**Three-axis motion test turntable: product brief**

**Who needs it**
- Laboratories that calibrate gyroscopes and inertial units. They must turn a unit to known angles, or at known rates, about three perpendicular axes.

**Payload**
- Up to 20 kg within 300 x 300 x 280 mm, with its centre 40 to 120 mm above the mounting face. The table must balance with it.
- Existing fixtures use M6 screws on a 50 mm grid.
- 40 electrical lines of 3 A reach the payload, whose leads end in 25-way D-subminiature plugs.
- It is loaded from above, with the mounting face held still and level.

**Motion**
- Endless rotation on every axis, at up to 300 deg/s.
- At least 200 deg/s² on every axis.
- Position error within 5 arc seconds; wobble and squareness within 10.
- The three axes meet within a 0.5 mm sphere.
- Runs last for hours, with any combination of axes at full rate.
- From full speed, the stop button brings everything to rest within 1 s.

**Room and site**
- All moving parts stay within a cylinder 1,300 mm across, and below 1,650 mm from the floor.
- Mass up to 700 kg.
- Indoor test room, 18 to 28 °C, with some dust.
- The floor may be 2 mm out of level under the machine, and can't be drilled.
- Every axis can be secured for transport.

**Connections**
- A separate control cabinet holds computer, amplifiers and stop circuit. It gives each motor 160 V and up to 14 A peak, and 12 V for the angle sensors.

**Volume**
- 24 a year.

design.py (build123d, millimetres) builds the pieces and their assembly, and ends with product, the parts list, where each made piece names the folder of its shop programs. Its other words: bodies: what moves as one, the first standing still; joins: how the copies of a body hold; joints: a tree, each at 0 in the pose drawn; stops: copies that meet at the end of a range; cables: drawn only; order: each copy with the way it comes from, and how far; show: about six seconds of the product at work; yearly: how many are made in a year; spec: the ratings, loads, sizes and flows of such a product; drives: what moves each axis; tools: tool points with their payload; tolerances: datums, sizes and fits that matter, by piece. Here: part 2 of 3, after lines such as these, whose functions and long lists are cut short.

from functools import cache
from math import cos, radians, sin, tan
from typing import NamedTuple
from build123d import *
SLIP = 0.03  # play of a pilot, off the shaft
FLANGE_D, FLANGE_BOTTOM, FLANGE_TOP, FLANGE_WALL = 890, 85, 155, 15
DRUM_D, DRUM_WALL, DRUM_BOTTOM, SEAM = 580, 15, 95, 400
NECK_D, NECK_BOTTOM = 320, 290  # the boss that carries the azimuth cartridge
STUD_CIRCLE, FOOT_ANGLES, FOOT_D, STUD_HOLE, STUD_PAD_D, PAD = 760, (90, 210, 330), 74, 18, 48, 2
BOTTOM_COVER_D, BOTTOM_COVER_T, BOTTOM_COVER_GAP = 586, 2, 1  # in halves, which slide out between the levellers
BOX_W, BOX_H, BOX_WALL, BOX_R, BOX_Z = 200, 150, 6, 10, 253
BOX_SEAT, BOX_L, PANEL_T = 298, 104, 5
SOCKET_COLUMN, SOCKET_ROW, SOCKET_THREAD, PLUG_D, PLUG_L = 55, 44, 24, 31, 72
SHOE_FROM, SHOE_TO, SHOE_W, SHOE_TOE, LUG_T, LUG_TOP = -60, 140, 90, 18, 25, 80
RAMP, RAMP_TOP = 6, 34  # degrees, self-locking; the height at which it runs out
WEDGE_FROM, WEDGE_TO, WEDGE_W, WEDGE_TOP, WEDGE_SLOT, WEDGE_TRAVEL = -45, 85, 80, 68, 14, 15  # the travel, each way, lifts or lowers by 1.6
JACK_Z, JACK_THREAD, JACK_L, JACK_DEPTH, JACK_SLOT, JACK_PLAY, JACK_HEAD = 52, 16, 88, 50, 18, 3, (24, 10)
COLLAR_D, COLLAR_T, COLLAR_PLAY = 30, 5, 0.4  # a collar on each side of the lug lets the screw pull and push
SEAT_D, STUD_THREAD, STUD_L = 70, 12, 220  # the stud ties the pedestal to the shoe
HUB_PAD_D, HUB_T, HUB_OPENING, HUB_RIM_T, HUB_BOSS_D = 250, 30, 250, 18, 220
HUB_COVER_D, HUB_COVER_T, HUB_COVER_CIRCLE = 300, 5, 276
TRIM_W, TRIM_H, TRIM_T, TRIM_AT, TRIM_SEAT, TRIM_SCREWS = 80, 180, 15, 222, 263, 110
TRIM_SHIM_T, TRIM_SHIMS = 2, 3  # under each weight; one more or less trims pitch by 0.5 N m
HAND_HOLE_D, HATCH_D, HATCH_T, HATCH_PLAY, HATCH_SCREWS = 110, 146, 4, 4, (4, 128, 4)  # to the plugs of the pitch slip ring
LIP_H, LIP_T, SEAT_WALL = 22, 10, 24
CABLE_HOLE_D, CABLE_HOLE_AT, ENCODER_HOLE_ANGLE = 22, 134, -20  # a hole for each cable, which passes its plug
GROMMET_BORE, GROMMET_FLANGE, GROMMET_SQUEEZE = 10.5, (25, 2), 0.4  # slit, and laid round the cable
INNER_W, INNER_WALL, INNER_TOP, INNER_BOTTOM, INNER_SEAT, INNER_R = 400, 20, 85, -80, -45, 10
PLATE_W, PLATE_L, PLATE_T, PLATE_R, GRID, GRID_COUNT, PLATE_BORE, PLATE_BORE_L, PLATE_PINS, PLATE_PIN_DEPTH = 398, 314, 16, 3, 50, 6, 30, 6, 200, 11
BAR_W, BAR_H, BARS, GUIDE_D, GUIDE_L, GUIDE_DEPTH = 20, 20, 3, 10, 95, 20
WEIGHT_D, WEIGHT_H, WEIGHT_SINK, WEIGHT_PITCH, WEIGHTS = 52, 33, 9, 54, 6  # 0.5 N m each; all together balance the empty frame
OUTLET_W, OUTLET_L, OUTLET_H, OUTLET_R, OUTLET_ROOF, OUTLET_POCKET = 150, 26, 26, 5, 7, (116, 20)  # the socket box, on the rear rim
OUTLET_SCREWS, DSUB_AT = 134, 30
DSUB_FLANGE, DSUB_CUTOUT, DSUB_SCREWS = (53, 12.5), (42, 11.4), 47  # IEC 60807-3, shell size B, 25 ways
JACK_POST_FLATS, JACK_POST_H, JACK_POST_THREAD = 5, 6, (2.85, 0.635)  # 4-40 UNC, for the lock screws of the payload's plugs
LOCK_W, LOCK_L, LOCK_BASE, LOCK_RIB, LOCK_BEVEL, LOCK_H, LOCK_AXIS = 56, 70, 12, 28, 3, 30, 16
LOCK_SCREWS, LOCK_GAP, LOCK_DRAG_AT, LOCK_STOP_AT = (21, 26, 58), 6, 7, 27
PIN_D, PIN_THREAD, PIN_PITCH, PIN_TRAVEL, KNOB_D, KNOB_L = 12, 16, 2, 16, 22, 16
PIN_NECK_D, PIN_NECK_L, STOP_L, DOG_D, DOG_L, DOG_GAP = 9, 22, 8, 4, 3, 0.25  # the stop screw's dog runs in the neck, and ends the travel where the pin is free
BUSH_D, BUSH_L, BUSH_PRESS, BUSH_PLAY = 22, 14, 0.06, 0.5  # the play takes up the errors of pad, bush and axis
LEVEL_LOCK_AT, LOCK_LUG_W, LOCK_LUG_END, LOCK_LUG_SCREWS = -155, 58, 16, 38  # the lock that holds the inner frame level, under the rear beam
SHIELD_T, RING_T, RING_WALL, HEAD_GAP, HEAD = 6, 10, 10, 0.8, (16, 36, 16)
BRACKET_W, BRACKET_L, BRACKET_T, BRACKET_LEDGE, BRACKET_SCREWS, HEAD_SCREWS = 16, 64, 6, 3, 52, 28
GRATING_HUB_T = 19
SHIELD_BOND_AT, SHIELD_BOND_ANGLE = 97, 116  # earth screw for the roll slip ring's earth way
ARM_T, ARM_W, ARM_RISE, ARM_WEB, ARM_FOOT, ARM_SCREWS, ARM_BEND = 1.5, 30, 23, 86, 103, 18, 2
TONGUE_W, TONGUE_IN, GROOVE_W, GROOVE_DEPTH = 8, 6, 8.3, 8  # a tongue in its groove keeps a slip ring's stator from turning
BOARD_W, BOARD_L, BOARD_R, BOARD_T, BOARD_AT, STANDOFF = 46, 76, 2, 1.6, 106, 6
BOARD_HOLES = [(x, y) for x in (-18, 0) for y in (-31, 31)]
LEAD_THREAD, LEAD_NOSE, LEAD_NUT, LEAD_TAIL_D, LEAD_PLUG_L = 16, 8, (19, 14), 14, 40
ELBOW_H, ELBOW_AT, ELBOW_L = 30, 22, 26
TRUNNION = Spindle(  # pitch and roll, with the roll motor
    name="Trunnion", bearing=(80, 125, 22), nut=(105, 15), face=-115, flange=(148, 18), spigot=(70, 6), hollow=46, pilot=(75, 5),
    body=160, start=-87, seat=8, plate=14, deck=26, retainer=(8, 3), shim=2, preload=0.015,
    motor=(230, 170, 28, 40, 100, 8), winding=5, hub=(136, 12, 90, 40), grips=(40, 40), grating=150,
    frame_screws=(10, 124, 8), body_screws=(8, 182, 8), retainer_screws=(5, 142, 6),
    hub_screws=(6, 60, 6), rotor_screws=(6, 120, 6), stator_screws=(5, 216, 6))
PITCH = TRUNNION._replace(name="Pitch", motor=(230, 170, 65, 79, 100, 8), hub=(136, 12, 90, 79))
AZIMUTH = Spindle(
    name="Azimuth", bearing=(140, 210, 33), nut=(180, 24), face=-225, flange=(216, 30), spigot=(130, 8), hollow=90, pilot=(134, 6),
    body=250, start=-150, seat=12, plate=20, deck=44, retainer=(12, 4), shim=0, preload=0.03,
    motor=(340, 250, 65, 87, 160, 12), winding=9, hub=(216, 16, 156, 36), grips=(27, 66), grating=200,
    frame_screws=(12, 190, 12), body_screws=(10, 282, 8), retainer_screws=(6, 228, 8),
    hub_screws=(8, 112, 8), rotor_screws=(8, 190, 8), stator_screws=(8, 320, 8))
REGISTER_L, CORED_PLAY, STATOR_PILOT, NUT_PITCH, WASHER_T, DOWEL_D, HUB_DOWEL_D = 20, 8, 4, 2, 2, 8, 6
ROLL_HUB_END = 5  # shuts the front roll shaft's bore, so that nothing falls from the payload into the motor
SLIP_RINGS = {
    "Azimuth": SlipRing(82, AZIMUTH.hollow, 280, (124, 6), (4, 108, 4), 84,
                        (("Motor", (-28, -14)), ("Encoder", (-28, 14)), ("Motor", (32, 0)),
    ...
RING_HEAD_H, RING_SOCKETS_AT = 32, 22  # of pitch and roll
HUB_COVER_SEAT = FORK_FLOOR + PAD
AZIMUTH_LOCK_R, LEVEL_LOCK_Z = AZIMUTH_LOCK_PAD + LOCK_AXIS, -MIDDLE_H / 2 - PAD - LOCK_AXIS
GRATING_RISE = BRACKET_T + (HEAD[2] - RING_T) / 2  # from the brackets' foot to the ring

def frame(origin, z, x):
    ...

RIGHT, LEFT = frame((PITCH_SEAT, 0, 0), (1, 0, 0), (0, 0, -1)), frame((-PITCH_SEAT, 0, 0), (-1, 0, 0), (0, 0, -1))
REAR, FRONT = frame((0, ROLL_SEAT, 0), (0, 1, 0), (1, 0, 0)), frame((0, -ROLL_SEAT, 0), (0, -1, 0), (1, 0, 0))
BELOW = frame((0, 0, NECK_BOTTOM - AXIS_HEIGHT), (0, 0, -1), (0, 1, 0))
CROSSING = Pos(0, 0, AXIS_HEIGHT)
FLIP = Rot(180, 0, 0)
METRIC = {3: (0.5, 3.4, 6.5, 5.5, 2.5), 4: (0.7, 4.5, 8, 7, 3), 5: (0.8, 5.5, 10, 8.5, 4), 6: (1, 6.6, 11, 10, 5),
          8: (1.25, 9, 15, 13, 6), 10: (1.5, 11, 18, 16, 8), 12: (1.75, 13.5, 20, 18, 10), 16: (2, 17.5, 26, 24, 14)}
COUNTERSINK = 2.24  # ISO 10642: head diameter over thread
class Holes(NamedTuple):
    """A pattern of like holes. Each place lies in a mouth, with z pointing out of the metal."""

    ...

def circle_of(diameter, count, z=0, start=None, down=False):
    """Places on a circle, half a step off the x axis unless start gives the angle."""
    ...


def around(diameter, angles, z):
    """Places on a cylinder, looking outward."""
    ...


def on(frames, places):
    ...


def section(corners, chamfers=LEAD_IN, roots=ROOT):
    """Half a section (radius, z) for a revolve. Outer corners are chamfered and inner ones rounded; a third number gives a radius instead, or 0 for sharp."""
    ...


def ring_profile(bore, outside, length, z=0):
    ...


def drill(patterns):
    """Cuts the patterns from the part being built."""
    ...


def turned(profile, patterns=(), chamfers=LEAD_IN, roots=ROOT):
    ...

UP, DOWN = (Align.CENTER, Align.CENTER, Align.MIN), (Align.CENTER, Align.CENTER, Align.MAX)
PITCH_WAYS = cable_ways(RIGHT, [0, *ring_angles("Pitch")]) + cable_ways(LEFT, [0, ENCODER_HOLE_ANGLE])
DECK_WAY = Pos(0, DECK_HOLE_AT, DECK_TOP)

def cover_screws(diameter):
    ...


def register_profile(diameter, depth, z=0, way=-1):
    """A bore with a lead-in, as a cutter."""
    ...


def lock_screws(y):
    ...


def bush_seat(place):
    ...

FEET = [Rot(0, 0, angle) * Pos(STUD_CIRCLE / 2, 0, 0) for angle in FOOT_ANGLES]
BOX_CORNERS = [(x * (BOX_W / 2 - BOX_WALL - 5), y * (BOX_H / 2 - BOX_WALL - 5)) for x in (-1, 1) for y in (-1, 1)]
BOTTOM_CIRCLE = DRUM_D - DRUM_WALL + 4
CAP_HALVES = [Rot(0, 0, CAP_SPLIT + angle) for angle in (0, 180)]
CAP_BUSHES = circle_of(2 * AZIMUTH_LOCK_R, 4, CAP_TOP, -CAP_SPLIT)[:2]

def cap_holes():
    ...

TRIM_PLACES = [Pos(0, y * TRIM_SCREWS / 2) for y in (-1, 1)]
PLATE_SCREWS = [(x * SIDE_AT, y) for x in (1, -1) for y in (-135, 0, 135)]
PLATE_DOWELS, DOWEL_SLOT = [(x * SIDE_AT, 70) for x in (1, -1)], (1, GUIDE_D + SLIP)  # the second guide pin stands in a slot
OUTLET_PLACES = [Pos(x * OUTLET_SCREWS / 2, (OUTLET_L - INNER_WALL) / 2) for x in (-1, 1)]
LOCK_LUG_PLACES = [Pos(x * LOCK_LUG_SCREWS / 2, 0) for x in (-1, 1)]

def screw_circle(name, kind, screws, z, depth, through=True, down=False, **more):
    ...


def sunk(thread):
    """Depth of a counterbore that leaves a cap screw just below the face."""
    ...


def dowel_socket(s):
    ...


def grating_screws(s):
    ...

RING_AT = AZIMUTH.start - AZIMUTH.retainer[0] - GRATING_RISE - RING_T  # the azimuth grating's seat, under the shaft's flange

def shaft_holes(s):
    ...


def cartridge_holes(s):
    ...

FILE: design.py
def retainer_profile(s):
    """Its bore and the shaft or the locknut form a labyrinth gap."""
    # At azimuth the fitter faces its seat until the nose nips the bearings by 0.02; it is drawn and turned to the mean size
    thick, nose = s.retainer
    bore, land, pilot = s.nut[0] / 2 + 1, s.lands[1] / 2, s.bearing[1] / 2 - 0.05
    return [(land, -nose), (pilot, -nose), (pilot, 0), (s.body / 2 - 2, 0), (s.body / 2 - 2, thick), (bore, thick), (bore, -1), (land, -1)]


def brackets(s, z):
    """The two read heads' places, facing each other across the grating."""
    return circle_of(s.grating + 2 * HEAD_GAP + HEAD[0], 2, z)


BRACKET_PLACES = [Pos(0, y * BRACKET_SCREWS / 2) for y in (-1, 1)]
HEAD_PLACES = [Pos(0, y * HEAD_SCREWS / 2) for y in (-1, 1)]


def retainer_holes(s):
    thick = s.retainer[0]
    holes = [screw_circle("screws", "clear", s.retainer_screws, thick, thick, counterbore=sunk(s.retainer_screws[0]))]
    return holes + [Holes("bracket screws", "tap", 4, on(brackets(s, thick), BRACKET_PLACES), thick)] * (s is AZIMUTH)


def make_trunnion_retainer():
    return turned(retainer_profile(TRUNNION), retainer_holes(TRUNNION))


def make_azimuth_retainer():
    return turned(retainer_profile(AZIMUTH), retainer_holes(AZIMUTH))


def inner_spacer_profile(s):
    # Sized for flush bearings; it is matched within 0.003 to its outer spacer and to the measured stand-out of its pair
    return ring_profile(s.bearing[0] + 0.1, s.lands[0], s.spacer - s.preload)


def outer_spacer_profile(s):
    return ring_profile(s.lands[1], s.bearing[1] - 0.1, s.spacer)


def shim_profile():
    # Ground to suit, so that the frame is centred and the retainers nip the bearings; drawn at its mean thickness
    return ring_profile(TRUNNION.lands[1], TRUNNION.bearing[1] - 0.1, TRUNNION.shim)


def make_trunnion_inner_spacer():
    return turned(inner_spacer_profile(TRUNNION))


def make_trunnion_outer_spacer():
    return turned(outer_spacer_profile(TRUNNION))


def make_azimuth_inner_spacer():
    return turned(inner_spacer_profile(AZIMUTH))


def make_azimuth_outer_spacer():
    return turned(outer_spacer_profile(AZIMUTH))


def make_centring_shim():
    return turned(shim_profile(), (), 0)


def hub_socket(s):
    """The start of a hub's profile: its bore and the skirt that is piloted on the shaft."""
    return [(s.hollow / 2, 0), (s.pilot[0] / 2, 0), (s.pilot[0] / 2, -s.pilot[1]), (s.hub[2] / 2, -s.pilot[1])]


def rotor_hub_profile(s):
    (flange, thick, skirt, length), boss = s.hub, (s.motor[4] - SLIP) / 2
    step, pilot = length - s.pilot[1] - 1, (s.pilot[0] - SLIP) / 2  # a pitch hub repeats the shaft's end, for the grating hub
    end = [(boss, step), (pilot, step), (pilot, length)] if s is PITCH else [(boss, length)]
    floor = length - ROLL_HUB_END
    bore = [(0, length), (0, floor), (s.hollow / 2, floor)] if s is TRUNNION else [(s.hollow / 2, length)]
    return [*hub_socket(s), (skirt / 2, 0), (flange / 2, 0), (flange / 2, thick), (boss, thick), *end, *bore]


HALF_STEP = Rot(0, 0, 180 / PITCH.hub_screws[2])  # from a pitch hub's own screws to those of what it carries


def rotor_hub_holes(s):
    length, (thread, circle, count) = s.hub[3], s.hub_screws
    holes = [screw_circle("shaft screws", "clear", s.hub_screws, length, length, counterbore=length - s.grips[0]),
             screw_circle("rotor screws", "tap", s.rotor_screws, s.hub[1], s.hub[1]), dowel_socket(s)]
    return holes + [Holes("end screws", "tap", thread, on([HALF_STEP], circle_of(circle, count, length)), 14, False)] * (s is PITCH)


def make_trunnion_rotor_hub():
    return turned(rotor_hub_profile(TRUNNION), rotor_hub_holes(TRUNNION))


def make_pitch_rotor_hub():
    return turned(rotor_hub_profile(PITCH), rotor_hub_holes(PITCH))


def make_azimuth_rotor_hub():
    return turned(rotor_hub_profile(AZIMUTH), rotor_hub_holes(AZIMUTH))


def flat_ring(bore, outside, thick, patterns):
    with BuildPart() as ring:
        with BuildSketch():
            Circle(outside / 2)
            if bore:
                Circle(bore / 2, mode=Mode.SUBTRACT)
        extrude(amount=thick)
        drill(patterns)
    return ring.part


def rotor_washer(s):
    """The adjusting washer, which sets the rotor level with the stator."""
    return flat_ring(s.motor[4] + 1, s.hub[0], WASHER_T, [screw_circle("screws", "clear", s.rotor_screws, WASHER_T, WASHER_T)])


def make_trunnion_rotor_washer():
    return rotor_washer(TRUNNION)


def make_azimuth_rotor_washer():
    return rotor_washer(AZIMUTH)


GRATING_SEAT = SHIELD_T + GRATING_RISE


def grating_hub_profile():
    s = TRUNNION
    seat, pilot, under = s.grating / 2 - 1, (s.grating - SLIP) / 2 - RING_WALL, SHIELD_T + 2
    return [*hub_socket(s), (s.hub[2] / 2, under), (seat, under), (seat, GRATING_SEAT), (pilot, GRATING_SEAT), (pilot, GRATING_HUB_T), (s.hollow / 2, GRATING_HUB_T)]


def grating_hub_holes():
    s = TRUNNION
    return [screw_circle("shaft screws", "clear", s.hub_screws, GRATING_HUB_T, GRATING_HUB_T, counterbore=sunk(s.hub_screws[0])),
            screw_circle("grating screws", "tap", grating_screws(s), GRATING_SEAT, GRATING_SEAT - SHIELD_T - 2),
            screw_circle("slip ring screws", "tap", SLIP_RINGS["Roll"].screws, GRATING_HUB_T, 9, False), dowel_socket(s)]


def make_grating_hub():
    return turned(grating_hub_profile(), grating_hub_holes())


ARM_TURN, TO_WINDOW = Rot(0, 0, 180), Rot(0, 0, -90)  # the second turns the azimuth motor's socket toward the connector box
ARM_FOOT_PLACES = [Pos(ARM_FOOT, y * ARM_SCREWS / 2) for y in (-1, 1)]
BOARD_PLACES = [Pos(BOARD_AT + x, y) for x, y in BOARD_HOLES]
SHIELD_BOND = Rot(0, 0, SHIELD_BOND_ANGLE) * Pos(SHIELD_BOND_AT, 0, SHIELD_T) * Rot(0, 0, 90)


def shield_screws(s):
    """They hold a shield on a stator, between the stator's own screws."""
    return 5, s.stator_screws[1], 4


def shield_holes(s):
    top = [Pos(0, 0, SHIELD_T)]
    holes = [screw_circle("stator screws", "clear", shield_screws(s), SHIELD_T, SHIELD_T),
             Holes("standoffs", "tap", 3, on(top, BOARD_PLACES if s is TRUNNION else on([Pos(12, 0)], BOARD_PLACES)), SHIELD_T)]
    if s is TRUNNION:
        holes += [screw_circle("cartridge screws", "clear", s.stator_screws, SHIELD_T, SHIELD_T),
                  Holes("torque arm screws", "tap", 4, on(top, on([ARM_TURN], ARM_FOOT_PLACES)), SHIELD_T),
                  Holes("bracket screws", "tap", 4, on(brackets(s, SHIELD_T), BRACKET_PLACES), SHIELD_T), Holes("earth screw", "tap", 6, [SHIELD_BOND], SHIELD_T)]
    return holes


def make_trunnion_shield():
    """Soft steel between motor and sensors; it carries the read heads, the board and the torque arm."""
    return flat_ring(TRUNNION.hub[2] + 4, TRUNNION.motor[0] - 0.6, SHIELD_T, shield_holes(TRUNNION))


def make_azimuth_shield():
    """The slip ring's stator slides onto the tongue in its bore."""
    with BuildPart() as shield:
        with BuildSketch():
            Circle((AZIMUTH.motor[0] - 0.6) / 2)
            Circle(AZIMUTH.hollow / 2, mode=Mode.SUBTRACT)
            with Locations(TO_WINDOW * Pos(SLIP_RINGS["Azimuth"].head / 2 - TONGUE_IN, 0)):
                RectangleRounded(3 * TONGUE_IN, TONGUE_W, 2, align=(Align.MIN, Align.CENTER))
        extrude(amount=SHIELD_T)
        drill(shield_holes(AZIMUTH))
    return shield.part


def bracket_holes():
    top = [Pos(0, 0, BRACKET_T)]
    return [Holes("foot screws", "clear", 4, on(top, BRACKET_PLACES), BRACKET_T), Holes("head screws", "tap", 3, on(top, HEAD_PLACES), BRACKET_T)]


def make_head_bracket():
    with BuildPart() as bracket:
        with BuildSketch():
            with Locations((BRACKET_LEDGE / 2, 0)):
                RectangleRounded(BRACKET_W + BRACKET_LEDGE, BRACKET_L, 2)
        extrude(amount=BRACKET_T + BRACKET_LEDGE)
        with Locations((BRACKET_W / 2, 0, BRACKET_T)):  # leaves a ledge behind the head
            Box(2 * BRACKET_W, 2 * BRACKET_L, BRACKET_T, align=(Align.MAX, Align.CENTER, Align.MIN), mode=Mode.SUBTRACT)
        drill(bracket_holes())
    return bracket.part


ARM_FROM, ARM_TO = SLIP_RINGS["Roll"].head / 2 - TONGUE_IN, ARM_FOOT + 9


def arm_outline(shift=0):
    """Seen from above; a negative shift lengthens it at the tongue's end."""
    tip = ARM_FROM + shift
    half = [(ARM_TO, ARM_W / 2), (tip + 5 * TONGUE_IN, ARM_W / 2), (tip + 2 * TONGUE_IN, TONGUE_W / 2), (tip, TONGUE_W / 2)]
    return half + [(x, -y) for x, y in half[::-1]]


def make_torque_arm():
    """Keeps a slip ring's stator from turning, and gives way to its run-out."""
    top, web = ARM_RISE + ARM_T, ARM_WEB + ARM_T
    with BuildPart() as arm:
        extrude(section([(ARM_FROM, ARM_RISE, 0), (ARM_WEB, ARM_RISE, ARM_BEND), (ARM_WEB, 0, ARM_BEND + ARM_T), (ARM_TO, 0, 0), (ARM_TO, ARM_T, 0),
                         (web, ARM_T, ARM_BEND), (web, top, ARM_BEND + ARM_T), (ARM_FROM, top, 0)]), ARM_W / 2, both=True)
        with BuildSketch():
            Polygon(*arm_outline(), align=None)
        extrude(amount=top, mode=Mode.INTERSECT)
        drill([Holes("screws", "clear", 4, on([Pos(0, 0, ARM_T)], ARM_FOOT_PLACES), ARM_T)])
    return arm.part


def make_interface_board():
    with BuildPart() as board:
        with BuildSketch():
            RectangleRounded(BOARD_W, BOARD_L, BOARD_R)
            with Locations(*BOARD_HOLES):
                Circle(1.6, mode=Mode.SUBTRACT)
        extrude(amount=BOARD_T)
    return board.part


# ---------------------------------------------------------------- levellers, locks, plates and weights

def ramp_height(x):
    return SHOE_TOE + (x - SHOE_FROM) * tan(radians(RAMP))


LUG_FACE, RAMP_TO = SHOE_TO - LUG_T, SHOE_FROM + (RAMP_TOP - SHOE_TOE) / tan(radians(RAMP))
JACK = frame((SHOE_TO, 0, JACK_Z), (1, 0, 0), (0, 1, 0))


def shoe_holes():
    return [Holes("stud", "tap", STUD_THREAD, [Pos(0, 0, 0) * FLIP], round(ramp_height(STUD_THREAD)))]


def make_leveller_shoe():
    with BuildPart() as shoe:
        extrude(section([(SHOE_FROM, 0), (SHOE_TO, 0), (SHOE_TO, LUG_TOP), (LUG_FACE, LUG_TOP), (LUG_FACE, RAMP_TOP), (RAMP_TO, RAMP_TOP), (SHOE_FROM, SHOE_TOE)], 0, 0),
                SHOE_W / 2, both=True)
        with BuildSketch(Plane(JACK)):  # open at the top, for the screw's neck
            with Locations((0, LUG_TOP / 2 - JACK_PLAY)):
                SlotCenterToCenter(LUG_TOP, JACK_SLOT, rotation=90)
        extrude(amount=-LUG_T, mode=Mode.SUBTRACT)
        drill(shoe_holes())
    return shoe.part


JACK_PITCH, JACK_NECK = METRIC[JACK_THREAD][0], LUG_T + COLLAR_PLAY
JACK_THREAD_AT = (-JACK_L, -JACK_NECK - COLLAR_T - 2 * JACK_PITCH)


def levelling_screw_profile():
    r, core, collar, (tip, end), top = JACK_THREAD / 2, JACK_THREAD / 2 - 1.5, COLLAR_D / 2, JACK_THREAD_AT, COLLAR_T + JACK_HEAD[1]
    return [(0, tip), (core, tip, 0), (r, tip + 1.5, 0), (r, end, 0), (core, end, 0), (core, -JACK_NECK - COLLAR_T, 0), (collar, -JACK_NECK - COLLAR_T),
            (collar, -JACK_NECK, 0), (r, -JACK_NECK, 0), (r, 0, 0), (collar, 0, 0), (collar, top), (0, top)]


def make_levelling_screw():
    with BuildPart() as screw:
        revolve(section(levelling_screw_profile()), Axis.Z)
        with BuildSketch(Plane.XY.offset(COLLAR_T)):
            Circle(COLLAR_D)
            RegularPolygon(JACK_HEAD[0] / 2, 6, major_radius=False, mode=Mode.SUBTRACT)
        extrude(amount=JACK_HEAD[1], mode=Mode.SUBTRACT)
    return screw.part


def wedge_holes():
    return [Holes("levelling screw", "tap", JACK_THREAD, [JACK * Pos(0, 0, WEDGE_TO - SHOE_TO)], JACK_DEPTH, False)]


def make_leveller_wedge():
    with BuildPart() as wedge:
        extrude(section([(WEDGE_FROM, ramp_height(WEDGE_FROM)), (WEDGE_TO, ramp_height(WEDGE_TO)), (WEDGE_TO, WEDGE_TOP), (WEDGE_FROM, WEDGE_TOP)], 0, 0), WEDGE_W / 2, both=True)
        with BuildSketch():
            SlotCenterToCenter(2 * WEDGE_TRAVEL, WEDGE_SLOT)
        extrude(amount=WEDGE_TOP, mode=Mode.SUBTRACT)
        drill(wedge_holes())
    return wedge.part


def seat_profile():
    return ring_profile(WEDGE_SLOT, SEAT_D, FLANGE_BOTTOM - WEDGE_TOP)


def make_leveller_seat():
    return turned(seat_profile())


LOCK_THREAD_DEPTH = 36


def lock_block_holes():
    top = [Pos(0, LOCK_H - LOCK_AXIS, z) * Rot(-90, 0, 0) for z in (LOCK_DRAG_AT, LOCK_STOP_AT)]
    return [Holes("screws", "clear", 6, lock_screws(LOCK_BASE - LOCK_AXIS), LOCK_BASE, counterbore=sunk(6)),
            Holes("drag and stop screws", "tap", 6, top, LOCK_H - LOCK_AXIS - PIN_D / 2 + 1),
            Holes("pin's thread", "tap", PIN_THREAD, [Pos(0, 0, LOCK_L)], LOCK_THREAD_DEPTH, False),
            Holes("pin's guide", "ream", PIN_D, [FLIP], LOCK_L - LOCK_THREAD_DEPTH)]


def make_lock_block():
    with BuildPart() as block:
        with BuildSketch():
            with Locations((0, -LOCK_AXIS)):
                Rectangle(LOCK_W, LOCK_BASE, align=(Align.CENTER, Align.MIN))
                Rectangle(LOCK_RIB, LOCK_H, align=(Align.CENTER, Align.MIN))
            chamfer(vertices().group_by(Axis.Y)[-1], LOCK_BEVEL)
        extrude(amount=LOCK_L)
        drill(lock_block_holes())
    return block.part


KNOB_AT = LOCK_L + PIN_TRAVEL
PIN_THREAD_AT = (KNOB_AT - LOCK_THREAD_DEPTH + 2, KNOB_AT - 2 * PIN_PITCH)
PIN_NECK_AT = (LOCK_STOP_AT - DOG_D / 2, LOCK_STOP_AT - DOG_D / 2 + PIN_NECK_L)


def lock_pin_profile():
    r, thread, core = (PIN_D - SLIP) / 2, PIN_THREAD / 2, PIN_THREAD / 2 - 1.5
    (start, end), (first, last) = PIN_THREAD_AT, PIN_NECK_AT
    neck = [(r, first, 0), (PIN_NECK_D / 2, first, 0), (PIN_NECK_D / 2, last, 0), (r, last, 0)]
    return [(0, 0), (r - 1, 0, 0), (r, 3, 0), *neck, (r, start), (core, start, 0), (thread, start + 1.5, 0), (thread, end, 0), (core, end, 0), (core, KNOB_AT, 0),
            (KNOB_D / 2, KNOB_AT), (KNOB_D / 2, KNOB_AT + KNOB_L, 2), (0, KNOB_AT + KNOB_L)]


def make_lock_pin():
    return turned(lock_pin_profile())


def bush_profile():
    return ring_profile(PIN_D + BUSH_PLAY, BUSH_D + BUSH_PRESS, BUSH_L, -BUSH_L)


def make_lock_bush():
    return turned(bush_profile())


LOCK_LUG_H = INNER_BOTTOM - LEVEL_LOCK_Z + LOCK_LUG_END
LUG_BUSH = Pos(0, INNER_WALL / 2, LOCK_LUG_H - LOCK_LUG_END) * Rot(-90, 0, 0)


def lock_lug_holes():
    return [Holes("screws", "clear", 8, on([Pos(0, 0, LOCK_LUG_H)], LOCK_LUG_PLACES), LOCK_LUG_H, counterbore=sunk(8))]


def make_lock_lug():
    """Its screws are tightened with the plate level and the pin in its bush."""
    with BuildPart() as lug:
        Box(LOCK_LUG_W, INNER_WALL, LOCK_LUG_H, align=UP)
        add(bush_seat(LUG_BUSH), mode=Mode.SUBTRACT)
        drill(lock_lug_holes())
    return lug.part


def hatch_holes():
    return [screw_circle("screws", "clear", HATCH_SCREWS, HATCH_T, HATCH_T, countersunk=True)]


def make_hatch():
    return flat_ring(0, HATCH_D, HATCH_T, hatch_holes())


def hub_cover_holes():
    return [Holes("screws", "clear", 5, circle_of(HUB_COVER_CIRCLE, 6, HUB_COVER_T), HUB_COVER_T, countersunk=True)]


def make_hub_cover():
    return flat_ring(0, HUB_COVER_D, HUB_COVER_T, hub_cover_holes())


BOTTOM_SCREWS = circle_of(BOTTOM_CIRCLE, 8, BOTTOM_COVER_T)


def make_bottom_cover():
    with BuildPart() as cover:
        with BuildSketch():
            Circle(BOTTOM_COVER_D / 2)
            with Locations((0, BOTTOM_COVER_GAP / 2)):
                Rectangle(BOTTOM_COVER_D, BOTTOM_COVER_D, align=(Align.CENTER, Align.MIN), mode=Mode.INTERSECT)
            fillet(vertices().group_by(Axis.Y)[0], 3)
        extrude(amount=BOTTOM_COVER_T)
        drill([Holes("screws", "clear", 5, BOTTOM_SCREWS[:4], BOTTOM_COVER_T)])
    return cover.part


def make_connector_box():
    with BuildPart() as box:
        with BuildSketch():
            RectangleRounded(BOX_W, BOX_H, BOX_R)
            RectangleRounded(BOX_W - 2 * BOX_WALL, BOX_H - 2 * BOX_WALL, BOX_R - BOX_WALL, mode=Mode.SUBTRACT)
        extrude(amount=BOX_L)
    return box.part


SOCKETS = {"Encoder": [(x * SOCKET_COLUMN, SOCKET_ROW) for x in (0, -1, 1)], "User": [(x * SOCKET_COLUMN, 0) for x in (-1, 1)],
           "Motor": [(0, 0), *[(x * SOCKET_COLUMN, -SOCKET_ROW) for x in (-1, 0, 1)]]}  # azimuth first
EARTH_AT = (82, -SOCKET_ROW / 2)
SOCKET_FLAT = 1  # keeps a socket from turning in the panel


def make_connector_panel():
    with BuildPart() as panel:
        with BuildSketch():
            RectangleRounded(BOX_W, BOX_H, BOX_R)
            with Locations(*BOX_CORNERS, EARTH_AT):
                Circle(METRIC[6][1] / 2, mode=Mode.SUBTRACT)
            with BuildSketch(mode=Mode.PRIVATE) as hole:
                Circle(SOCKET_THREAD / 2 + 0.2)
                split(bisect_by=Plane.XZ.offset(SOCKET_FLAT - SOCKET_THREAD / 2 - 0.2))
            with Locations(*[at for row in SOCKETS.values() for at in row]):
                add(hole.sketch, mode=Mode.SUBTRACT)
        extrude(amount=PANEL_T)
    return panel.part


def plate_holes():
    grid = [(k - (GRID_COUNT - 1) / 2) * GRID for k in range(GRID_COUNT)]
    return [Holes("frame screws", "clear", 8, [Pos(at) for at in PLATE_SCREWS], PLATE_T),
            Holes("guide pin", "ream", GUIDE_D + SLIP, [Pos(PLATE_DOWELS[0])], PLATE_T),
            Holes("payload grid", "tap", 6, [Pos(x, y) for x in grid for y in grid], PLATE_T),
            Holes("payload dowels", "ream", DOWEL_D, [Pos(x * PLATE_PINS / 2, 0) for x in (-1, 1)], PLATE_PIN_DEPTH, False)]


def make_payload_plate():
    with BuildPart() as plate:
        with BuildSketch():
            RectangleRounded(PLATE_W, PLATE_L, PLATE_R)
            with Locations(PLATE_DOWELS[1]):
                SlotCenterToCenter(*DOWEL_SLOT, mode=Mode.SUBTRACT)
        extrude(amount=-PLATE_T)
        revolve(section(register_profile(PLATE_BORE, PLATE_BORE_L), 0, 0), Axis.Z, mode=Mode.SUBTRACT)
        drill(plate_holes())
    return plate.part


def bar_holes():
    return [Holes("screws", "clear", 8, [Pos(0, y) for _, y in PLATE_SCREWS[:3]], BAR_H),
            Holes("guide pin", "clear", GUIDE_D, [Pos(0, way * PLATE_DOWELS[0][1]) for way in (-1, 1)], BAR_H)]


def make_height_bar():
    """Fits either way round; the six of a table are finished to height together."""
    with BuildPart() as bar:
        Box(BAR_W, PLATE_L, BAR_H, align=DOWN)
        drill(bar_holes())
    return bar.part


DSUBS = [Pos(x * DSUB_AT, 0, OUTLET_H) for x in (-1, 1)]
DSUB_PLACES = [Pos(x * DSUB_SCREWS / 2, 0) for x in (-1, 1)]

def outlet_holes():
    return [Holes("screws", "clear", 6, on([Pos(0, 0, OUTLET_H)], OUTLET_PLACES), OUTLET_H, counterbore=sunk(6)),
            Holes("socket screws", "tap", 3, on(DSUBS, DSUB_PLACES), OUTLET_ROOF)]


def make_socket_box():
    with BuildPart() as box:
        with BuildSketch():
            RectangleRounded(OUTLET_W, OUTLET_L, OUTLET_R)
        extrude(amount=OUTLET_H)
        with BuildSketch():
            RectangleRounded(*OUTLET_POCKET, OUTLET_R)
        extrude(amount=OUTLET_H - OUTLET_ROOF, mode=Mode.SUBTRACT)
        with BuildSketch(*[Plane(place) for place in DSUBS]):
            RectangleRounded(*DSUB_CUTOUT, 3.5)
        extrude(amount=-OUTLET_ROOF, mode=Mode.SUBTRACT)
        drill(outlet_holes())
    return box.part


def roll_weight_profile():
    bore, sink = METRIC[8][1] / 2, METRIC[8][2] / 2
    return [(bore, 0, 0), (WEIGHT_D / 2, 0), (WEIGHT_D / 2, WEIGHT_H), (sink, WEIGHT_H, 0), (sink, WEIGHT_H - WEIGHT_SINK, 0), (bore, WEIGHT_H - WEIGHT_SINK, 0)]


def make_roll_balance_weight():
    return turned(roll_weight_profile())


def trim_holes(thick):
    return [Holes("screws", "clear", 8, on([Pos(0, 0, thick)], TRIM_PLACES), thick)]


def trim_plate(thick):
    with BuildPart() as weight:
        with BuildSketch():
            SlotOverall(TRIM_H, TRIM_W, rotation=90)
        extrude(amount=thick)
        drill(trim_holes(thick))
    return weight.part


def make_pitch_balance_weight():
    return trim_plate(TRIM_T)


def make_pitch_trim_plate():
    return trim_plate(TRIM_SHIM_T)


# ---------------------------------------------------------------- bought parts

def key_socket(key, depth, z):
    with BuildSketch(Plane.XY.offset(z), mode=Mode.PRIVATE) as hexagon:
        RegularPolygon(key / 2, 6, major_radius=False)
    extrude(hexagon.sketch, -depth, mode=Mode.SUBTRACT)


def shank(d, length):
    tip = min(0.6, 0.12 * d)
    return [(0, -length), (d / 2 - tip, -length), (d / 2, tip - length)]


def make_cap_screw(d, length):
    """ISO 4762."""
    head = METRIC[d][3] / 2
    with BuildPart() as screw:
        revolve(section([*shank(d, length), (d / 2, 0), (head, 0), (head, 0.9 * d), (head - 0.09 * d, d), (0, d)], 0, 0), Axis.Z)
        key_socket(METRIC[d][4], 0.55 * d, d)
    return screw.part


def make_countersunk_screw(d, length):
    """ISO 10642."""
    head = COUNTERSINK * d / 2
    with BuildPart() as screw:
        revolve(section([*shank(d, length), (d / 2, d / 2 - head), (head, 0), (0, 0)], 0, 0), Axis.Z)
        key_socket({4: 2.5, 5: 3}[d], 0.45 * d, 0)
    return screw.part


def hexagon(across_flats, height):
    with BuildSketch(mode=Mode.PRIVATE) as sketch:
        RegularPolygon(across_flats / 2, 6, major_radius=False)
    extrude(sketch.sketch, height)
    corner, flat = across_flats / 2 / cos(radians(30)) + 0.01, across_flats / 2 - 0.2
    drop = (corner - flat) * tan(radians(30))
    revolve(section([(0, 0), (flat, 0), (corner, drop), (corner, height - drop), (flat, height), (0, height)], 0, 0), Axis.Z, mode=Mode.INTERSECT)


def make_nut(d, across_flats, height):
    with BuildPart() as nut:
        hexagon(across_flats, height)
        Hole(d / 2)
    return nut.part


def make_washer(bore, outside, thick):
    return turned(ring_profile(bore, outside, thick), (), 0)


def make_pin(d, length, z=0):
    return turned([(0, z), (d / 2, z), (d / 2, z + length), (0, z + length)], (), 0.6)


def hexagon_post(across_flats, height, thread):
    """With an M3 stud below and a thread in its top."""
    with BuildPart() as post:
        hexagon(across_flats, height)
        with Locations((0, 0, height)):
            Cylinder(thread / 2, 4.5, align=DOWN, mode=Mode.SUBTRACT)
        revolve(section([*shank(3, 6), (1.5, -0.75), (1.2, -0.75), (1.2, 0), (0, 0)], 0, 0), Axis.Z)
    return post.part


def make_standoff():
    return hexagon_post(5.5, STANDOFF, 3)


def make_jack_post():
    return hexagon_post(JACK_POST_FLATS, JACK_POST_H, JACK_POST_THREAD[0])


def make_stop_screw():
    """ISO 4028."""
    with BuildPart() as screw:
        add(make_pin(6, STOP_L - DOG_L, DOG_L))
        Cylinder(DOG_D / 2, DOG_L, align=UP)
        key_socket(3, 2, STOP_L)
    return screw.part


DRAG_L, DRAG_TIP = 8, 1.6


def make_drag_screw():
    with BuildPart() as screw:
        add(make_pin(6, DRAG_L - DRAG_TIP, DRAG_TIP))
        key_socket(3, 3, DRAG_L)
    return screw.part


def make_drag_tip():
    return turned([(0, 0), (1.5, 0), (1.5, DRAG_TIP, 0), (0, DRAG_TIP)], (), 0.2)


def ball_size(s):
    bore, outside, _ = s.bearing
    return (bore + outside) / 2, 0.3 * (outside - bore)  # circle, diameter


def bearing_ring(s, bore, outside, low_shoulder=None):
    """A ring of an angular-contact bearing; its wide face is at z = 0."""
    (circle, ball), width = ball_size(s), s.bearing[2]
    with BuildPart() as ring:
        with BuildSketch(Plane.XZ):
            with Locations(((bore + outside) / 4, width / 2)):
                Rectangle((outside - bore) / 2, width)
            chamfer(vertices(), 1)
            with Locations((circle / 2, width / 2)):
                Circle(0.51 * ball, mode=Mode.SUBTRACT)
                if low_shoulder:
                    Rectangle(low_shoulder, width / 2, align=(Align.CENTER, Align.MIN), mode=Mode.SUBTRACT)
        revolve(axis=Axis.Z)
    return ring.part


def make_outer_ring(s):
    circle, ball = ball_size(s)
    return bearing_ring(s, circle + 0.55 * ball, s.bearing[1], 0.85 * ball)


def make_inner_ring(s):
    circle, ball = ball_size(s)
    return bearing_ring(s, s.bearing[0], circle - 0.55 * ball)


def make_balls(s):
    (circle, ball), width = ball_size(s), s.bearing[2]
    with BuildPart() as balls:
        revolve(section(ring_profile(circle - 0.2 * ball, circle + 0.2 * ball, 0.4 * ball, width / 2 + 0.2 * ball), 0, 0), Axis.Z)
        with Locations(*circle_of(circle, 18, width / 2)):
            Sphere(ball / 2, rotation=(0, 90, 0))
    return balls.part


WAVES, WAVE_T = 6, 0.8


def make_wave_spring():
    """At its fitted height; free, it is twice as high."""
    rise = (TRUNNION.shim - WAVE_T) / 2
    edges = [Edge.make_spline([(d / 2 * cos(radians(a)), d / 2 * sin(radians(a)), rise + rise * cos(radians(WAVES * a))) for a in range(0, 360, 5)], periodic=True)
             for d in (TRUNNION.lands[1] + 1, TRUNNION.bearing[1] - 1)]
    with BuildPart() as spring:
        extrude(Face.make_surface_from_curves(*edges), amount=WAVE_T, dir=(0, 0, 1))
    return spring.part


def make_grommet():
    bore, outside, (flange, thick) = GROMMET_BORE / 2, (CABLE_HOLE_D + GROMMET_SQUEEZE) / 2, GROMMET_FLANGE
    return turned([(bore, -SEAT_WALL, 1), (outside, -SEAT_WALL), (outside, 0, 0), (flange / 2, 0, 0), (flange / 2, thick), (bore, thick, 1)])


def make_locknut(s):
    """ISO 2982; the narrow face bears on the inner ring."""
    (outside, width), bore, land = s.nut, s.bearing[0] / 2, s.lands[0] / 2 + 1
    with BuildPart() as nut:
        revolve(section([(bore, 0), (land, 0), (outside / 2, 3), (outside / 2, width), (bore, width)], 0, 0), Axis.Z)
        with PolarLocations(outside / 2, 4):
            Box(outside / 15, outside / 13, 3 * width, mode=Mode.SUBTRACT)
    return nut.part


def lead_sockets(places):
    """Adds a threaded socket at each place to the part being built."""
    r = LEAD_THREAD / 2
    with Locations(*places):
        add(turned([(0, -3), (r, -3, 0), (r, LEAD_NOSE), (r - 2, LEAD_NOSE, 0), (r - 2, 0.5, 0), (0, 0.5)]))


def coupling_profile():
    """The start of a lead plug's profile: its insert and its coupling nut."""
    r, nut, high = LEAD_THREAD / 2, LEAD_NUT[0] / 2, LEAD_NUT[1]
    return [(0, 1), (r - 2.1, 1), (r - 2.1, LEAD_NOSE, 0), (r, LEAD_NOSE, 0), (r, 1, 0), (nut, 1), (nut, high), (r, high, 0)]


def make_lead_plug():
    r, tail = LEAD_THREAD / 2, LEAD_TAIL_D / 2
    return turned([*coupling_profile(), (r, LEAD_PLUG_L - 10, 0), (tail, LEAD_PLUG_L - 8, 0), (tail, LEAD_PLUG_L), (0, LEAD_PLUG_L)])


def make_elbow_plug():
    with BuildPart() as plug:
        revolve(section([*coupling_profile(), (LEAD_THREAD / 2, ELBOW_H), (0, ELBOW_H)]), Axis.Z)
        with Locations(Pos(0, 0, ELBOW_AT) * Rot(0, 90, 0)):
            Cylinder(LEAD_TAIL_D / 2, ELBOW_L, align=UP)
    return plug.part


AIR_GAP, MOTOR_OUTLET = 1, (22, 12)


def stack_at(s):
    return s.winding + 1


def stator_bore(s):
    return 2 * (s.stator_screws[1] / 2 - s.stator_screws[0] - 1)


def motor_socket(s):
    """It looks back at the cable's hole."""
    return Pos(CABLE_HOLE_AT + (s.motor[0] - TRUNNION.motor[0]) / 2, 0, s.motor[3] - MOTOR_OUTLET[1]) * FLIP


def stator_holes(s):
    length = s.motor[3]
    holes = [screw_circle("screws", "clear", s.stator_screws, length, length, counterbore=length - s.grips[1])]
    return holes + [screw_circle("shield screws", "tap", shield_screws(s), length, 10, False)] * (s is not TRUNNION)


def make_stator(s):
    """The laminated stack in its mounting ring, with its keyed socket. A ring that carries a shield keeps it and its screws 3 off the windings."""
    outside, gap, stack, length = s.motor[:4]
    rim, first = stator_bore(s) / 2, stack_at(s)
    with BuildPart() as stator:
        revolve(section([(rim, 0), (outside / 2, 0, 1), (outside / 2, length, 1), (rim, length),
                         (rim, first + stack), (gap / 2, first + stack), (gap / 2, first), (rim, first)], 0, 0), Axis.Z)
        with Locations((outside / 2 - 2, 0, length)):
            Box(motor_socket(s).position.X + MOTOR_OUTLET[0] / 2 + 2 - outside / 2, *MOTOR_OUTLET, align=(Align.MIN, Align.CENTER, Align.MAX))
        lead_sockets([motor_socket(s)])
        drill(stator_holes(s))
    return stator.part


def make_windings(s):
    """The end windings on one side of the stack."""
    inner, outer, tall = s.motor[1] / 2 + 1.5, stator_bore(s) / 2 - 1, s.winding
    with BuildPart() as windings:
        revolve(section([(inner, 0, 0), (outer, 0, 0), (outer, tall), (inner, tall)], 2), Axis.Z)
        with Locations(*circle_of(inner + outer, 24, tall)):
            Box(outer - inner + 2, 2, tall, mode=Mode.SUBTRACT)
    return windings.part


def make_rotor(s):
    """A steel ring with magnets and a web for its screws."""
    _, gap, stack, _, bore, web = s.motor
    outer, inner, first, seat = gap / 2 - AIR_GAP, s.hub[0] / 2 + 2, stack_at(s), s.hub[1] + WASHER_T
    with BuildPart() as rotor:
        revolve(section([(inner, first), (outer, first), (outer, first + stack), (inner, first + stack),
                         (inner, seat + web), (bore / 2, seat + web), (bore / 2, seat), (inner, seat)], 0, 0), Axis.Z)
        with Locations(*circle_of(2 * outer, 28, first)):
            Box(8, 1.5, 3 * stack, mode=Mode.SUBTRACT)
        drill([screw_circle("screws", "clear", s.rotor_screws, seat + web, web)])
    return rotor.part


def grating_holes(s):
    return screw_circle("screws", "clear", grating_screws(s), RING_T, RING_T, counterbore=sunk(3))


def make_grating(s):
    return turned(ring_profile(s.grating - 2 * RING_WALL, s.grating, RING_T), [grating_holes(s)])


def make_read_head():
    with BuildPart() as head:
        Box(*HEAD, align=UP)
        chamfer(head.edges().filter_by(Axis.Z), 1)
        drill([Holes("screws", "clear", 3, on([Pos(0, 0, HEAD[2])], HEAD_PLACES), HEAD[2], counterbore=1.5)])
    return head.part


AZIMUTH_RING_SEAT = AZIMUTH.face - AZIMUTH.spigot[1]  # the shaft's upper end, under the hub cover
AZIMUTH_RING_L = AZIMUTH.deck + AZIMUTH.motor[3] + SHIELD_T + 5 - AZIMUTH_RING_SEAT


def outer_sockets(axis):
    ring = SLIP_RINGS[axis]
    return [(line, Pos(*at, ring.flange[1]) if axis == "Azimuth" else around(ring.head, [at], RING_SOCKETS_AT)[0]) for line, at in ring.outer]


def inner_sockets(axis):
    ring = SLIP_RINGS[axis]
    return [(line, Pos(*at, -ring.length) * Rot(0, 0, angle) * FLIP) for line, at, angle in ring.inner]


def ring_core(axis, play=0):
    """The stator's profile inside the case, from its blind end to where it comes out: at the flange, or at azimuth at the far end."""
    ring = SLIP_RINGS[axis]
    blind, shoulder, out, way = (-10, 10 - ring.length, -ring.length, -1) if axis == "Azimuth" else (10 - ring.length, -10, ring.flange[1], 1)
    stack, stem = ring.head / 3 - play, ring.head / 4 - play
    return [(0, blind + way * play), (stack, blind + way * play, 0), (stack, shoulder - way * play, 0), (stem, shoulder - way * play, 0), (stem, out + way * bool(play), 0)]


def make_slip_ring_rotor(axis):
    """The flanged case, which turns with the shaft and lies in its bore."""
    ring = SLIP_RINGS[axis]
    (flange, thick), pilot, case = ring.flange, ring.bore / 2 - 0.1, ring.bore / 2 - 0.4
    outside = [(case, -ring.length, 0), (case, -6, 0), (pilot, -5, 0), (pilot, 0, 0), (flange / 2, 0), (flange / 2, thick)]
    with BuildPart() as rotor:
        revolve(section([*ring_core(axis), *outside, (0, thick)] if axis == "Azimuth" else [(0, -ring.length), *outside, *ring_core(axis)[::-1]]), Axis.Z)
        lead_sockets([place for _, place in (outer_sockets if axis == "Azimuth" else inner_sockets)(axis)])
        drill([screw_circle("screws", "clear", ring.screws, thick, thick)])
    return rotor.part


def make_slip_ring_stator(axis):
    """At azimuth it reaches down through the shield, and has leads with plugs in place of sockets."""
    ring, core = SLIP_RINGS[axis], ring_core(axis, 0.05)
    end = -AZIMUTH_RING_L if axis == "Azimuth" else RING_HEAD_H
    with BuildPart() as stator:
        revolve(section([*core, (ring.head / 2, core[-1][1]), (ring.head / 2, end), (0, end)]), Axis.Z)
        with Locations((-ring.head / 2, 0, end)):
            Box(2 * GROOVE_DEPTH, GROOVE_W, 50, mode=Mode.SUBTRACT)
        if axis != "Azimuth":
            lead_sockets([place for _, place in outer_sockets(axis)])
    return stator.part


SOCKET_COLLAR, SOCKET_NOSE, SOCKET_TAIL = 3, 16, 18
SOCKET_BACK = Pos(0, 0, -SOCKET_TAIL) * FLIP


def make_panel_socket():
    r = SOCKET_THREAD / 2
    with BuildPart() as socket:
        revolve(section([(0, -SOCKET_TAIL), (r, -SOCKET_TAIL), (r, 0, 0), (r + 5, 0), (r + 5, SOCKET_COLLAR), (r, SOCKET_COLLAR, 0), (r, SOCKET_NOSE),
                         (r - 2, SOCKET_NOSE, 0), (r - 2, SOCKET_COLLAR, 0), (0, SOCKET_COLLAR)]), Axis.Z)
        with Locations((0, r - SOCKET_FLAT, 0)):
            Box(2 * r, r, SOCKET_TAIL, align=(Align.CENTER, Align.MIN, Align.MAX), mode=Mode.SUBTRACT)
        lead_sockets([SOCKET_BACK])
    return socket.part


def make_cable_plug():
    r, ring = SOCKET_THREAD / 2, PLUG_D / 2
    with BuildPart() as plug:
        revolve(section([(0, SOCKET_COLLAR), (r - 2.1, SOCKET_COLLAR), (r - 2.1, SOCKET_NOSE + 1, 0), (r, SOCKET_NOSE + 1, 0), (r, SOCKET_COLLAR + 2, 0),
                         (ring, SOCKET_COLLAR + 2), (ring, 26), (r, 26, 0), (r, 32, 0), (r + 1.5, 32), (r + 1.5, 42), (r, 42, 0), (r, 50, 0), (8, 58, 0), (8, PLUG_L), (0, PLUG_L)]), Axis.Z)
        with Locations(*circle_of(PLUG_D + 1.6, 12, 8)):  # flutes of the coupling ring
            Cylinder(1.6, 15, align=UP, mode=Mode.SUBTRACT)
        with Locations((0, 0, PLUG_L - 6)):  # cable clamp
            Box(26, 7, 8)
    return plug.part


def make_payload_socket():
    with BuildPart() as socket:
        with BuildSketch():
            RectangleRounded(*DSUB_FLANGE, 1)
            with Locations(*DSUB_PLACES):
                Circle(1.6, mode=Mode.SUBTRACT)
        extrude(amount=1)
        with BuildSketch():
            Trapezoid(38.4, 7.9, 80)
            fillet(vertices(), 2)
        extrude(amount=7, both=True)
    return socket.part


SERRATED_T = 0.7


def make_earth_washer():
    # DIN 6798 A, with its teeth pressed flat
    with BuildPart() as washer:
        add(make_washer(6.4, 11, SERRATED_T))
        with PolarLocations(5.5, 12):
            Box(2.4, 0.5, 3 * SERRATED_T, mode=Mode.SUBTRACT)
    return washer.part


def make_earth_lug():
    with BuildPart() as lug:
        with BuildSketch():
            Circle(6)
            Rectangle(14, 5, align=(Align.MIN, Align.CENTER))
            Circle(3.2, mode=Mode.SUBTRACT)
        extrude(amount=1)
        with Locations(Pos(12, 0, 3.3) * Rot(0, 90, 0)):
            Cylinder(3.3, 12, align=UP)
    return lug.part


# ---------------------------------------------------------------- where each copy goes, in the order of assembly

PLACES, BODIES, JOINS, ORDER, HARDWARE = {}, {"base": [], "fork": [], "middle frame": [], "inner frame": []}, [], [], {}
LOCKED = {(3, 5), (4, 6), (5, 12), (6, 16), (10, 25)}  # screws that stretch too little, and wouldn't stay tight


def direction(place, way=(0, 0, 1)):
    return [round(v, 4) + 0 for v in (place * Pos(way)).position - place.position]


def point(place, at=(0, 0, 0)):
    return [round(v, 2) + 0 for v in (place * Pos(at)).position]


def copy_of(name, place, body):
    PLACES.setdefault(name, []).append(place)
    BODIES.setdefault(body, []).append(f"{name}-{len(PLACES[name])}")
    return BODIES[body][-1]


def put(steps, copies, way, travel):
    steps.append({"put": copies, "from": way, "travel": travel})
    return copies


def fit(steps, name, places, body, travel=60, way=(0, 0, 1)):
    """Puts copies in, each from its own +z unless way says otherwise."""
    copies = [copy_of(name, place, body) for place in places]
    ways = [direction(place, way) for place in places]
    for k, one in enumerate(ways):
        if one not in ways[:k]:
            put(steps, [c for c, other in zip(copies, ways) if other == one], one, travel)
    return copies


def screws(steps, thread, length, places, body, countersunk=False, clear=4):
    name = f"{'Countersunk' if countersunk else 'Cap'} screw M{thread}x{length}" + ", thread lock" * (countersunk or (thread, length) in LOCKED)
    HARDWARE[name] = f"{'ISO10642' if countersunk else 'ISO4762'} M{thread}x{length}"
    return fit(steps, name, places, body, length + clear)


def dowel(steps, holes, place, body, owner):
    # An m6 pin, pressed half its length into a reamed blind hole and shut in by the next piece; drawn without its few micrometres
    name, length = f"Dowel {holes.size}", 2 * holes.depth if holes.size == HUB_DOWEL_D else 20
    HARDWARE[name] = f"ISO2338 {holes.size}x{length}"
    pins = fit(steps, name, on([place], on(holes.places, [Pos(0, 0, -holes.depth)])), body, 20)
    JOINS.extend([pin, owner, "press"] for pin in pins)


def bushes(steps, places, body, owner):
    JOINS.extend([bush, owner, "press"] for bush in fit(steps, "Lock bush", places, body, BUSH_L + 2))


def grommets(steps, places, body, owner):
    JOINS.extend([grommet, owner, "press"] for grommet in fit(steps, "Grommet", places, body, SEAT_WALL + 2))


def named(patterns, name):
    return next(holes for holes in patterns if holes.name == name)


def group(steps, name, inside, way, travel):
    steps.append({"group": name, "steps": inside})
    put(steps, ["@" + name], way, travel)


def fit_retainer(steps, s, end, body):
    fit(steps, f"{s.name} retainer", [end], body, 40)
    screws(steps, s.retainer_screws[0], {5: 12, 6: 16}[s.retainer_screws[0]], on([end], retainer_holes(s)[0].heads), body)


def fit_bearings(steps, s, at, fixed, moving, name, locating):
    """The cartridge, with its bearings back to back, goes onto the shaft. The locknut is tightened while the outer retainer is off, which leaves room for its socket."""
    bench, k, width = [], s.name, s.bearing[2]
    first, second = s.bearings_at
    depth, out = s.seat - s.start + 30, direction(at)

    def shim(where, z):
        if s.shim:
            fit(where, "Centring shim" if locating else "Wave spring", [at * Pos(0, 0, z)], fixed, depth)

    def bearing(place, drawn_in=0):
        parts = (("outer ring", fixed), ("balls", fixed), ("inner ring", moving))
        put(bench, [copy_of(f"{k} bearing {part}", place * Pos(0, 0, -drawn_in * (body == moving)), body) for part, body in parts], out, depth)

    fit(bench, f"{k} cartridge", [at], fixed)
    fit_retainer(bench, s, at * Pos(0, 0, s.start) * FLIP, fixed)
    shim(bench, first - s.shim)
    bearing(at * Pos(0, 0, first + width) * FLIP)
    fit(bench, f"{k} outer spacer", [at * Pos(0, 0, first + width)], fixed, depth)
    fit(bench, f"{k} inner spacer", [at * Pos(0, 0, first + width)], moving, depth)
    bearing(at * Pos(0, 0, second), s.preload)
    group(steps, f"{name} cartridge", bench, out, s.deck - s.start + 80)
    if s is TRUNNION:
        bolt_cartridge(steps, s, at, fixed)
    fit(steps, f"{k} locknut, thread lock", [at * Pos(0, 0, s.nut_at - s.preload)], moving)
    shim(steps, second + width)
    fit_retainer(steps, s, at * Pos(0, 0, s.seat), fixed)


def bolt_cartridge(steps, s, at, body):
    screws(steps, s.body_screws[0], {8: 30, 10: 40}[s.body_screws[0]], on([at], cartridge_holes(s)[0].heads), body)


def fit_read_heads(steps, s, base, body):
    """Each head comes in on its bracket, at azimuth from the side, and is set to the grating with a feeler gauge."""
    for foot in on([base], brackets(s, 0)):
        bench = []
        fit(bench, "Head bracket", [foot], body)
        head, = fit(bench, "Read head", [foot * Pos(0, 0, BRACKET_T)], body)
        screws(bench, 3, 20, on([foot * Pos(0, 0, BRACKET_T + HEAD[2] - 1.5)], HEAD_PLACES), body)
        group(steps, f"{head.lower()} on its bracket", bench, direction(foot, (1, 0, 0) if s is AZIMUTH else (0, 0, 1)), 40)
        screws(steps, 4, 12, on([foot], bracket_holes()[0].heads), body)


def fit_grating(steps, s, seat, body, travel):
    fit(steps, f"{s.name} grating", [seat], body, travel)
    screws(steps, 3, 12, on([seat], grating_holes(s).heads), body)


def fit_plugs(steps, base, sockets, body, shape="lead"):
    """Gives the plugs' places."""
    for line, place in sockets:
        fit(steps, f"{line} {shape} plug", [base * place], body, 40)
    return [base * place for _, place in sockets]


def fit_motor(steps, s, at, fixed, moving, turn=Pos()):
    """The hub is screwed fast first. The motor comes with shims in its air gap, which are drawn once stator and rotor are screwed. Gives the motor and its plug's place."""
    k, deck, seat, large = s.name, at * Pos(0, 0, s.deck), s.hub[1] + WASHER_T, s is AZIMUTH
    fit(steps, f"{k} rotor hub", [deck], moving)
    screws(steps, s.hub_screws[0], 40 if large else 50, on([deck], rotor_hub_holes(s)[0].heads), moving)
    fit(steps, f"{k if large else TRUNNION.name} rotor washer", [deck * Pos(0, 0, s.hub[1])], moving, s.motor[3])
    windings = [deck * Pos(0, 0, stack_at(s)) * FLIP, deck * Pos(0, 0, stack_at(s) + s.motor[2])]
    motor = [copy_of(f"{k} motor stator", deck * turn, fixed), copy_of(f"{k} motor rotor", deck, moving)]
    put(steps, motor + [copy_of(f"{k} motor windings", place, fixed) for place in windings], direction(at), s.motor[3] + 20)
    screws(steps, s.stator_screws[0], 80 if large else 50, on([deck], stator_holes(s)[0].heads), fixed)
    thread, circle, count = s.rotor_screws
    screws(steps, thread, 30 if large else 20, on([deck], circle_of(circle, count, seat + s.motor[5])), moving)
    plug = deck * turn * motor_socket(s)
    steps.append({"put": [copy_of("Motor lead plug", plug, fixed)], "path": [direction(plug, move) for move in ((0, 0, LEAD_NOSE + 1), (0, 25, 0), (0, 0, -70))]})
    return motor, plug


def fit_slip_ring(steps, axis, seat, fixed, moving):
    ring = SLIP_RINGS[axis]
    parts = [copy_of(f"{axis} slip ring rotor", seat, moving), copy_of(f"{axis} slip ring stator", seat, fixed)]
    put(steps, parts, direction(seat), (AZIMUTH_RING_L if axis == "Azimuth" else ring.length) + 130)
    screws(steps, ring.screws[0], {4: 12, 6: 16}[ring.screws[0]], on([seat], circle_of(*ring.screws[1:], ring.flange[1])), moving)


def fit_torque_arm(steps, base, body):
    arm = base * Pos(0, 0, SHIELD_T) * ARM_TURN
    fit(steps, "Torque arm", [arm], body)
    screws(steps, 4, 6, on([arm * Pos(0, 0, ARM_T)], ARM_FOOT_PLACES), body)


def fit_shield(steps, s, base, body, onto="stator"):
    fit(steps, f"{s.name} shield", [base], body)
    screws(steps, 5, 12, on([base], named(shield_holes(s), f"{onto} screws").heads), body)


def fit_board(steps, s, base, body):
    posts = on([base], named(shield_holes(s), "standoffs").places)
    fit(steps, "Standoff", posts, body, 12)
    board = posts[0] * Pos(-BOARD_HOLES[0][0], -BOARD_HOLES[0][1], STANDOFF)
    fit(steps, "Interface board", [board], body, 20)
    screws(steps, 3, 5, on(posts, [Pos(0, 0, STANDOFF + BOARD_T)]), body)
    return board


def fit_bond(steps, place, length, body):
    """An earth lug under a screw of its own, on a serrated washer that bites through the coat. Gives the lug's place."""
    lug = place * Pos(0, 0, SERRATED_T)
    fit(steps, "Earth washer", [place], body, 20)
    fit(steps, "Earth lug", [lug], body, 20)
    screws(steps, 6, length, [lug * Pos(0, 0, 1)], body)
    return lug


def fit_trunnion(steps, name, at, fixed, moving, locating):
    """One end of the pitch or roll axis, put in from outside. The end with the grating locates the frame; the other floats."""
    s, bench = TRUNNION, []
    shaft, = fit(bench, "Trunnion shaft", [at], moving)
    dowel(bench, named(shaft_holes(s), "frame dowel"), at, moving, shaft)
    dowel(bench, named(shaft_holes(s), "dowel"), at, moving, shaft)
    group(steps, f"{name} shaft", bench, direction(at), 170)
    screws(steps, s.frame_screws[0], 25, on([at], named(shaft_holes(s), "frame screws").heads), moving)
    fit_bearings(steps, s, at, fixed, moving, name, locating)


def fit_encoder(steps, base, fixed, moving, turn=Pos()):
    """The grating of pitch or roll, with its heads and its board. Gives the board's place."""
    s, hub = TRUNNION, base * turn
    fit(steps, "Grating hub", [hub], moving)
    screws(steps, s.hub_screws[0], 25, on([hub], grating_hub_holes()[0].heads), moving)
    fit_grating(steps, s, hub * Pos(0, 0, GRATING_SEAT), moving, 30)
    fit_read_heads(steps, s, base * Pos(0, 0, SHIELD_T), fixed)
    return fit_board(steps, s, base, fixed)


def fit_lock(steps, name, at, body, **more):
    """Gives the lock's joint and its two stops."""
    block, = fit(steps, "Lock block", [at], body, 40, (0, 1, 0))
    screws(steps, 6, 16, on([at], lock_block_holes()[0].heads), body, clear=2 * LOCK_H)
    pin, = fit(steps, "Lock pin", [at], name, LOCK_L + 5)
    stop, = fit(steps, "Stop screw, thread lock", [at * Pos(0, PIN_NECK_D / 2 + DOG_GAP, LOCK_STOP_AT) * Rot(-90, 0, 0)], body, 15)
    drag = at * Pos(0, PIN_D / 2, LOCK_DRAG_AT) * Rot(-90, 0, 0)  # tightened until the knob turns stiffly; its tip is drawn just touching
    tip = put(steps, [copy_of("Drag screw", drag, body), copy_of("Drag screw tip", drag, body)], direction(drag), 15)[1]
    home = 360 * PIN_TRAVEL / PIN_PITCH
    joint = {"name": name, "type": "screw", "on": body, "moves": name, "at": point(at), "axis": direction(at, (0, 0, -1)), "pitch": PIN_PITCH,
             "range": [0, home], "holds_by": [tip, pin], **more}
    return joint, [{"joint": name, "at": 0, "between": [pin, stop]}, {"joint": name, "at": home, "between": [pin, block]}]


def fit_cover(steps, name, diameter, at, body):
    fit(steps, name, [at], body, 155)
    screws(steps, 4, 12, on([at], cover_screws(diameter)), body, True)


ABOVE, S = [0, 0, 1], AZIMUTH
below, right, left, rear, front = on([CROSSING], (BELOW, RIGHT, LEFT, REAR, FRONT))

# The levellers
fit(ORDER, "Leveller shoe", FEET, "base")
fit(ORDER, "Hold-down stud", on(FEET, [Pos(0, 0, STUD_L + 2)]), "base", 40)
for k, foot in enumerate(FEET):
    bench = []
    fit(bench, "Leveller wedge", [foot], "base")
    fit(bench, "Levelling screw", [foot * JACK], "base", JACK_DEPTH)
    group(ORDER, f"wedge {k + 1}", bench, ABOVE, STUD_L)
fit(ORDER, "Leveller seat", on(FEET, [Pos(0, 0, WEDGE_TOP)]), "base", STUD_L)

# The pedestal, upside down on trestles
trestles, bench = [], []
pedestal, = fit(trestles, "Pedestal", [Pos()], "base")
grommets(trestles, [DECK_WAY], "base", pedestal)
shaft, = fit(bench, "Azimuth shaft", [below], "fork")
fit_grating(bench, S, below * Pos(0, 0, RING_AT), "fork", 240)
dowel(bench, named(shaft_holes(S), "fork dowel"), below, "fork", shaft)
dowel(bench, named(shaft_holes(S), "dowel"), below, "fork", shaft)
fit_bearings(bench, S, below, "base", "fork", "azimuth", True)
group(trestles, "azimuth spindle", bench, direction(below), 450)
bolt_cartridge(trestles, S, below, "base")
azimuth_motor, azimuth_plug = fit_motor(trestles, S, below, "base", "fork", TO_WINDOW)
azimuth_base = below * Pos(0, 0, S.deck + S.motor[3])
fit_shield(trestles, S, azimuth_base, "base")
azimuth_board = fit_board(trestles, S, azimuth_base, "base")
underside = Pos(0, 0, DRUM_BOTTOM) * FLIP
fit(trestles, "Bottom cover", [underside, underside * Rot(0, 0, 180)], "base")
screws(trestles, 5, 12, on([underside], BOTTOM_SCREWS), "base")
group(ORDER, "pedestal", trestles, ABOVE, 200)
fit(ORDER, "Stud washer", on(FEET, [Pos(0, 0, FLANGE_TOP + PAD)]), "base", 80)
fit(ORDER, "Stud nut", on(FEET, [Pos(0, 0, FLANGE_TOP + PAD + 3)]), "base", 80)
azimuth_heads = below * Pos(0, 0, S.start - S.retainer[0]) * FLIP
fit_read_heads(ORDER, S, azimuth_heads, "base")

# The fork, and the azimuth slip ring, which goes in and out through the hub with its leads hanging from it
grommets(ORDER, on([CROSSING], PITCH_WAYS), "fork", fit(ORDER, "Fork", [CROSSING], "fork", 60)[0])
hub_seats = on([below], circle_of(*S.frame_screws[1:], S.face - HUB_T, down=True))
fit(ORDER, "Hub washer", hub_seats, "fork", 20)
screws(ORDER, 12, 50, on(hub_seats, [Pos(0, 0, 2.5)]), "fork")
azimuth_ring = Pos(0, 0, NECK_BOTTOM - AZIMUTH_RING_SEAT)
fit_slip_ring(ORDER, "Azimuth", azimuth_ring, "base", "fork")
hub_plugs = fit_plugs(ORDER, azimuth_ring, outer_sockets("Azimuth"), "fork")
fit(ORDER, "Hub cover", [CROSSING * Pos(0, 0, HUB_COVER_SEAT)], "fork", 20)
screws(ORDER, 5, 12, on([CROSSING * Pos(0, 0, HUB_COVER_SEAT)], hub_cover_holes()[0].heads), "fork", True)

# The cap
for name, half in zip(("rear", "front"), CAP_HALVES):
    bench = []
    bushes(bench, on([half], CAP_BUSHES), "base", fit(bench, "Pedestal cap", [half], "base")[0])
    group(ORDER, f"{name} half of the cap", bench, direction(half, (0, 1, 0)), DRUM_D / 2 + 20)
    screws(ORDER, 5, 16, on([half], cap_holes()[0].heads), "base", True)
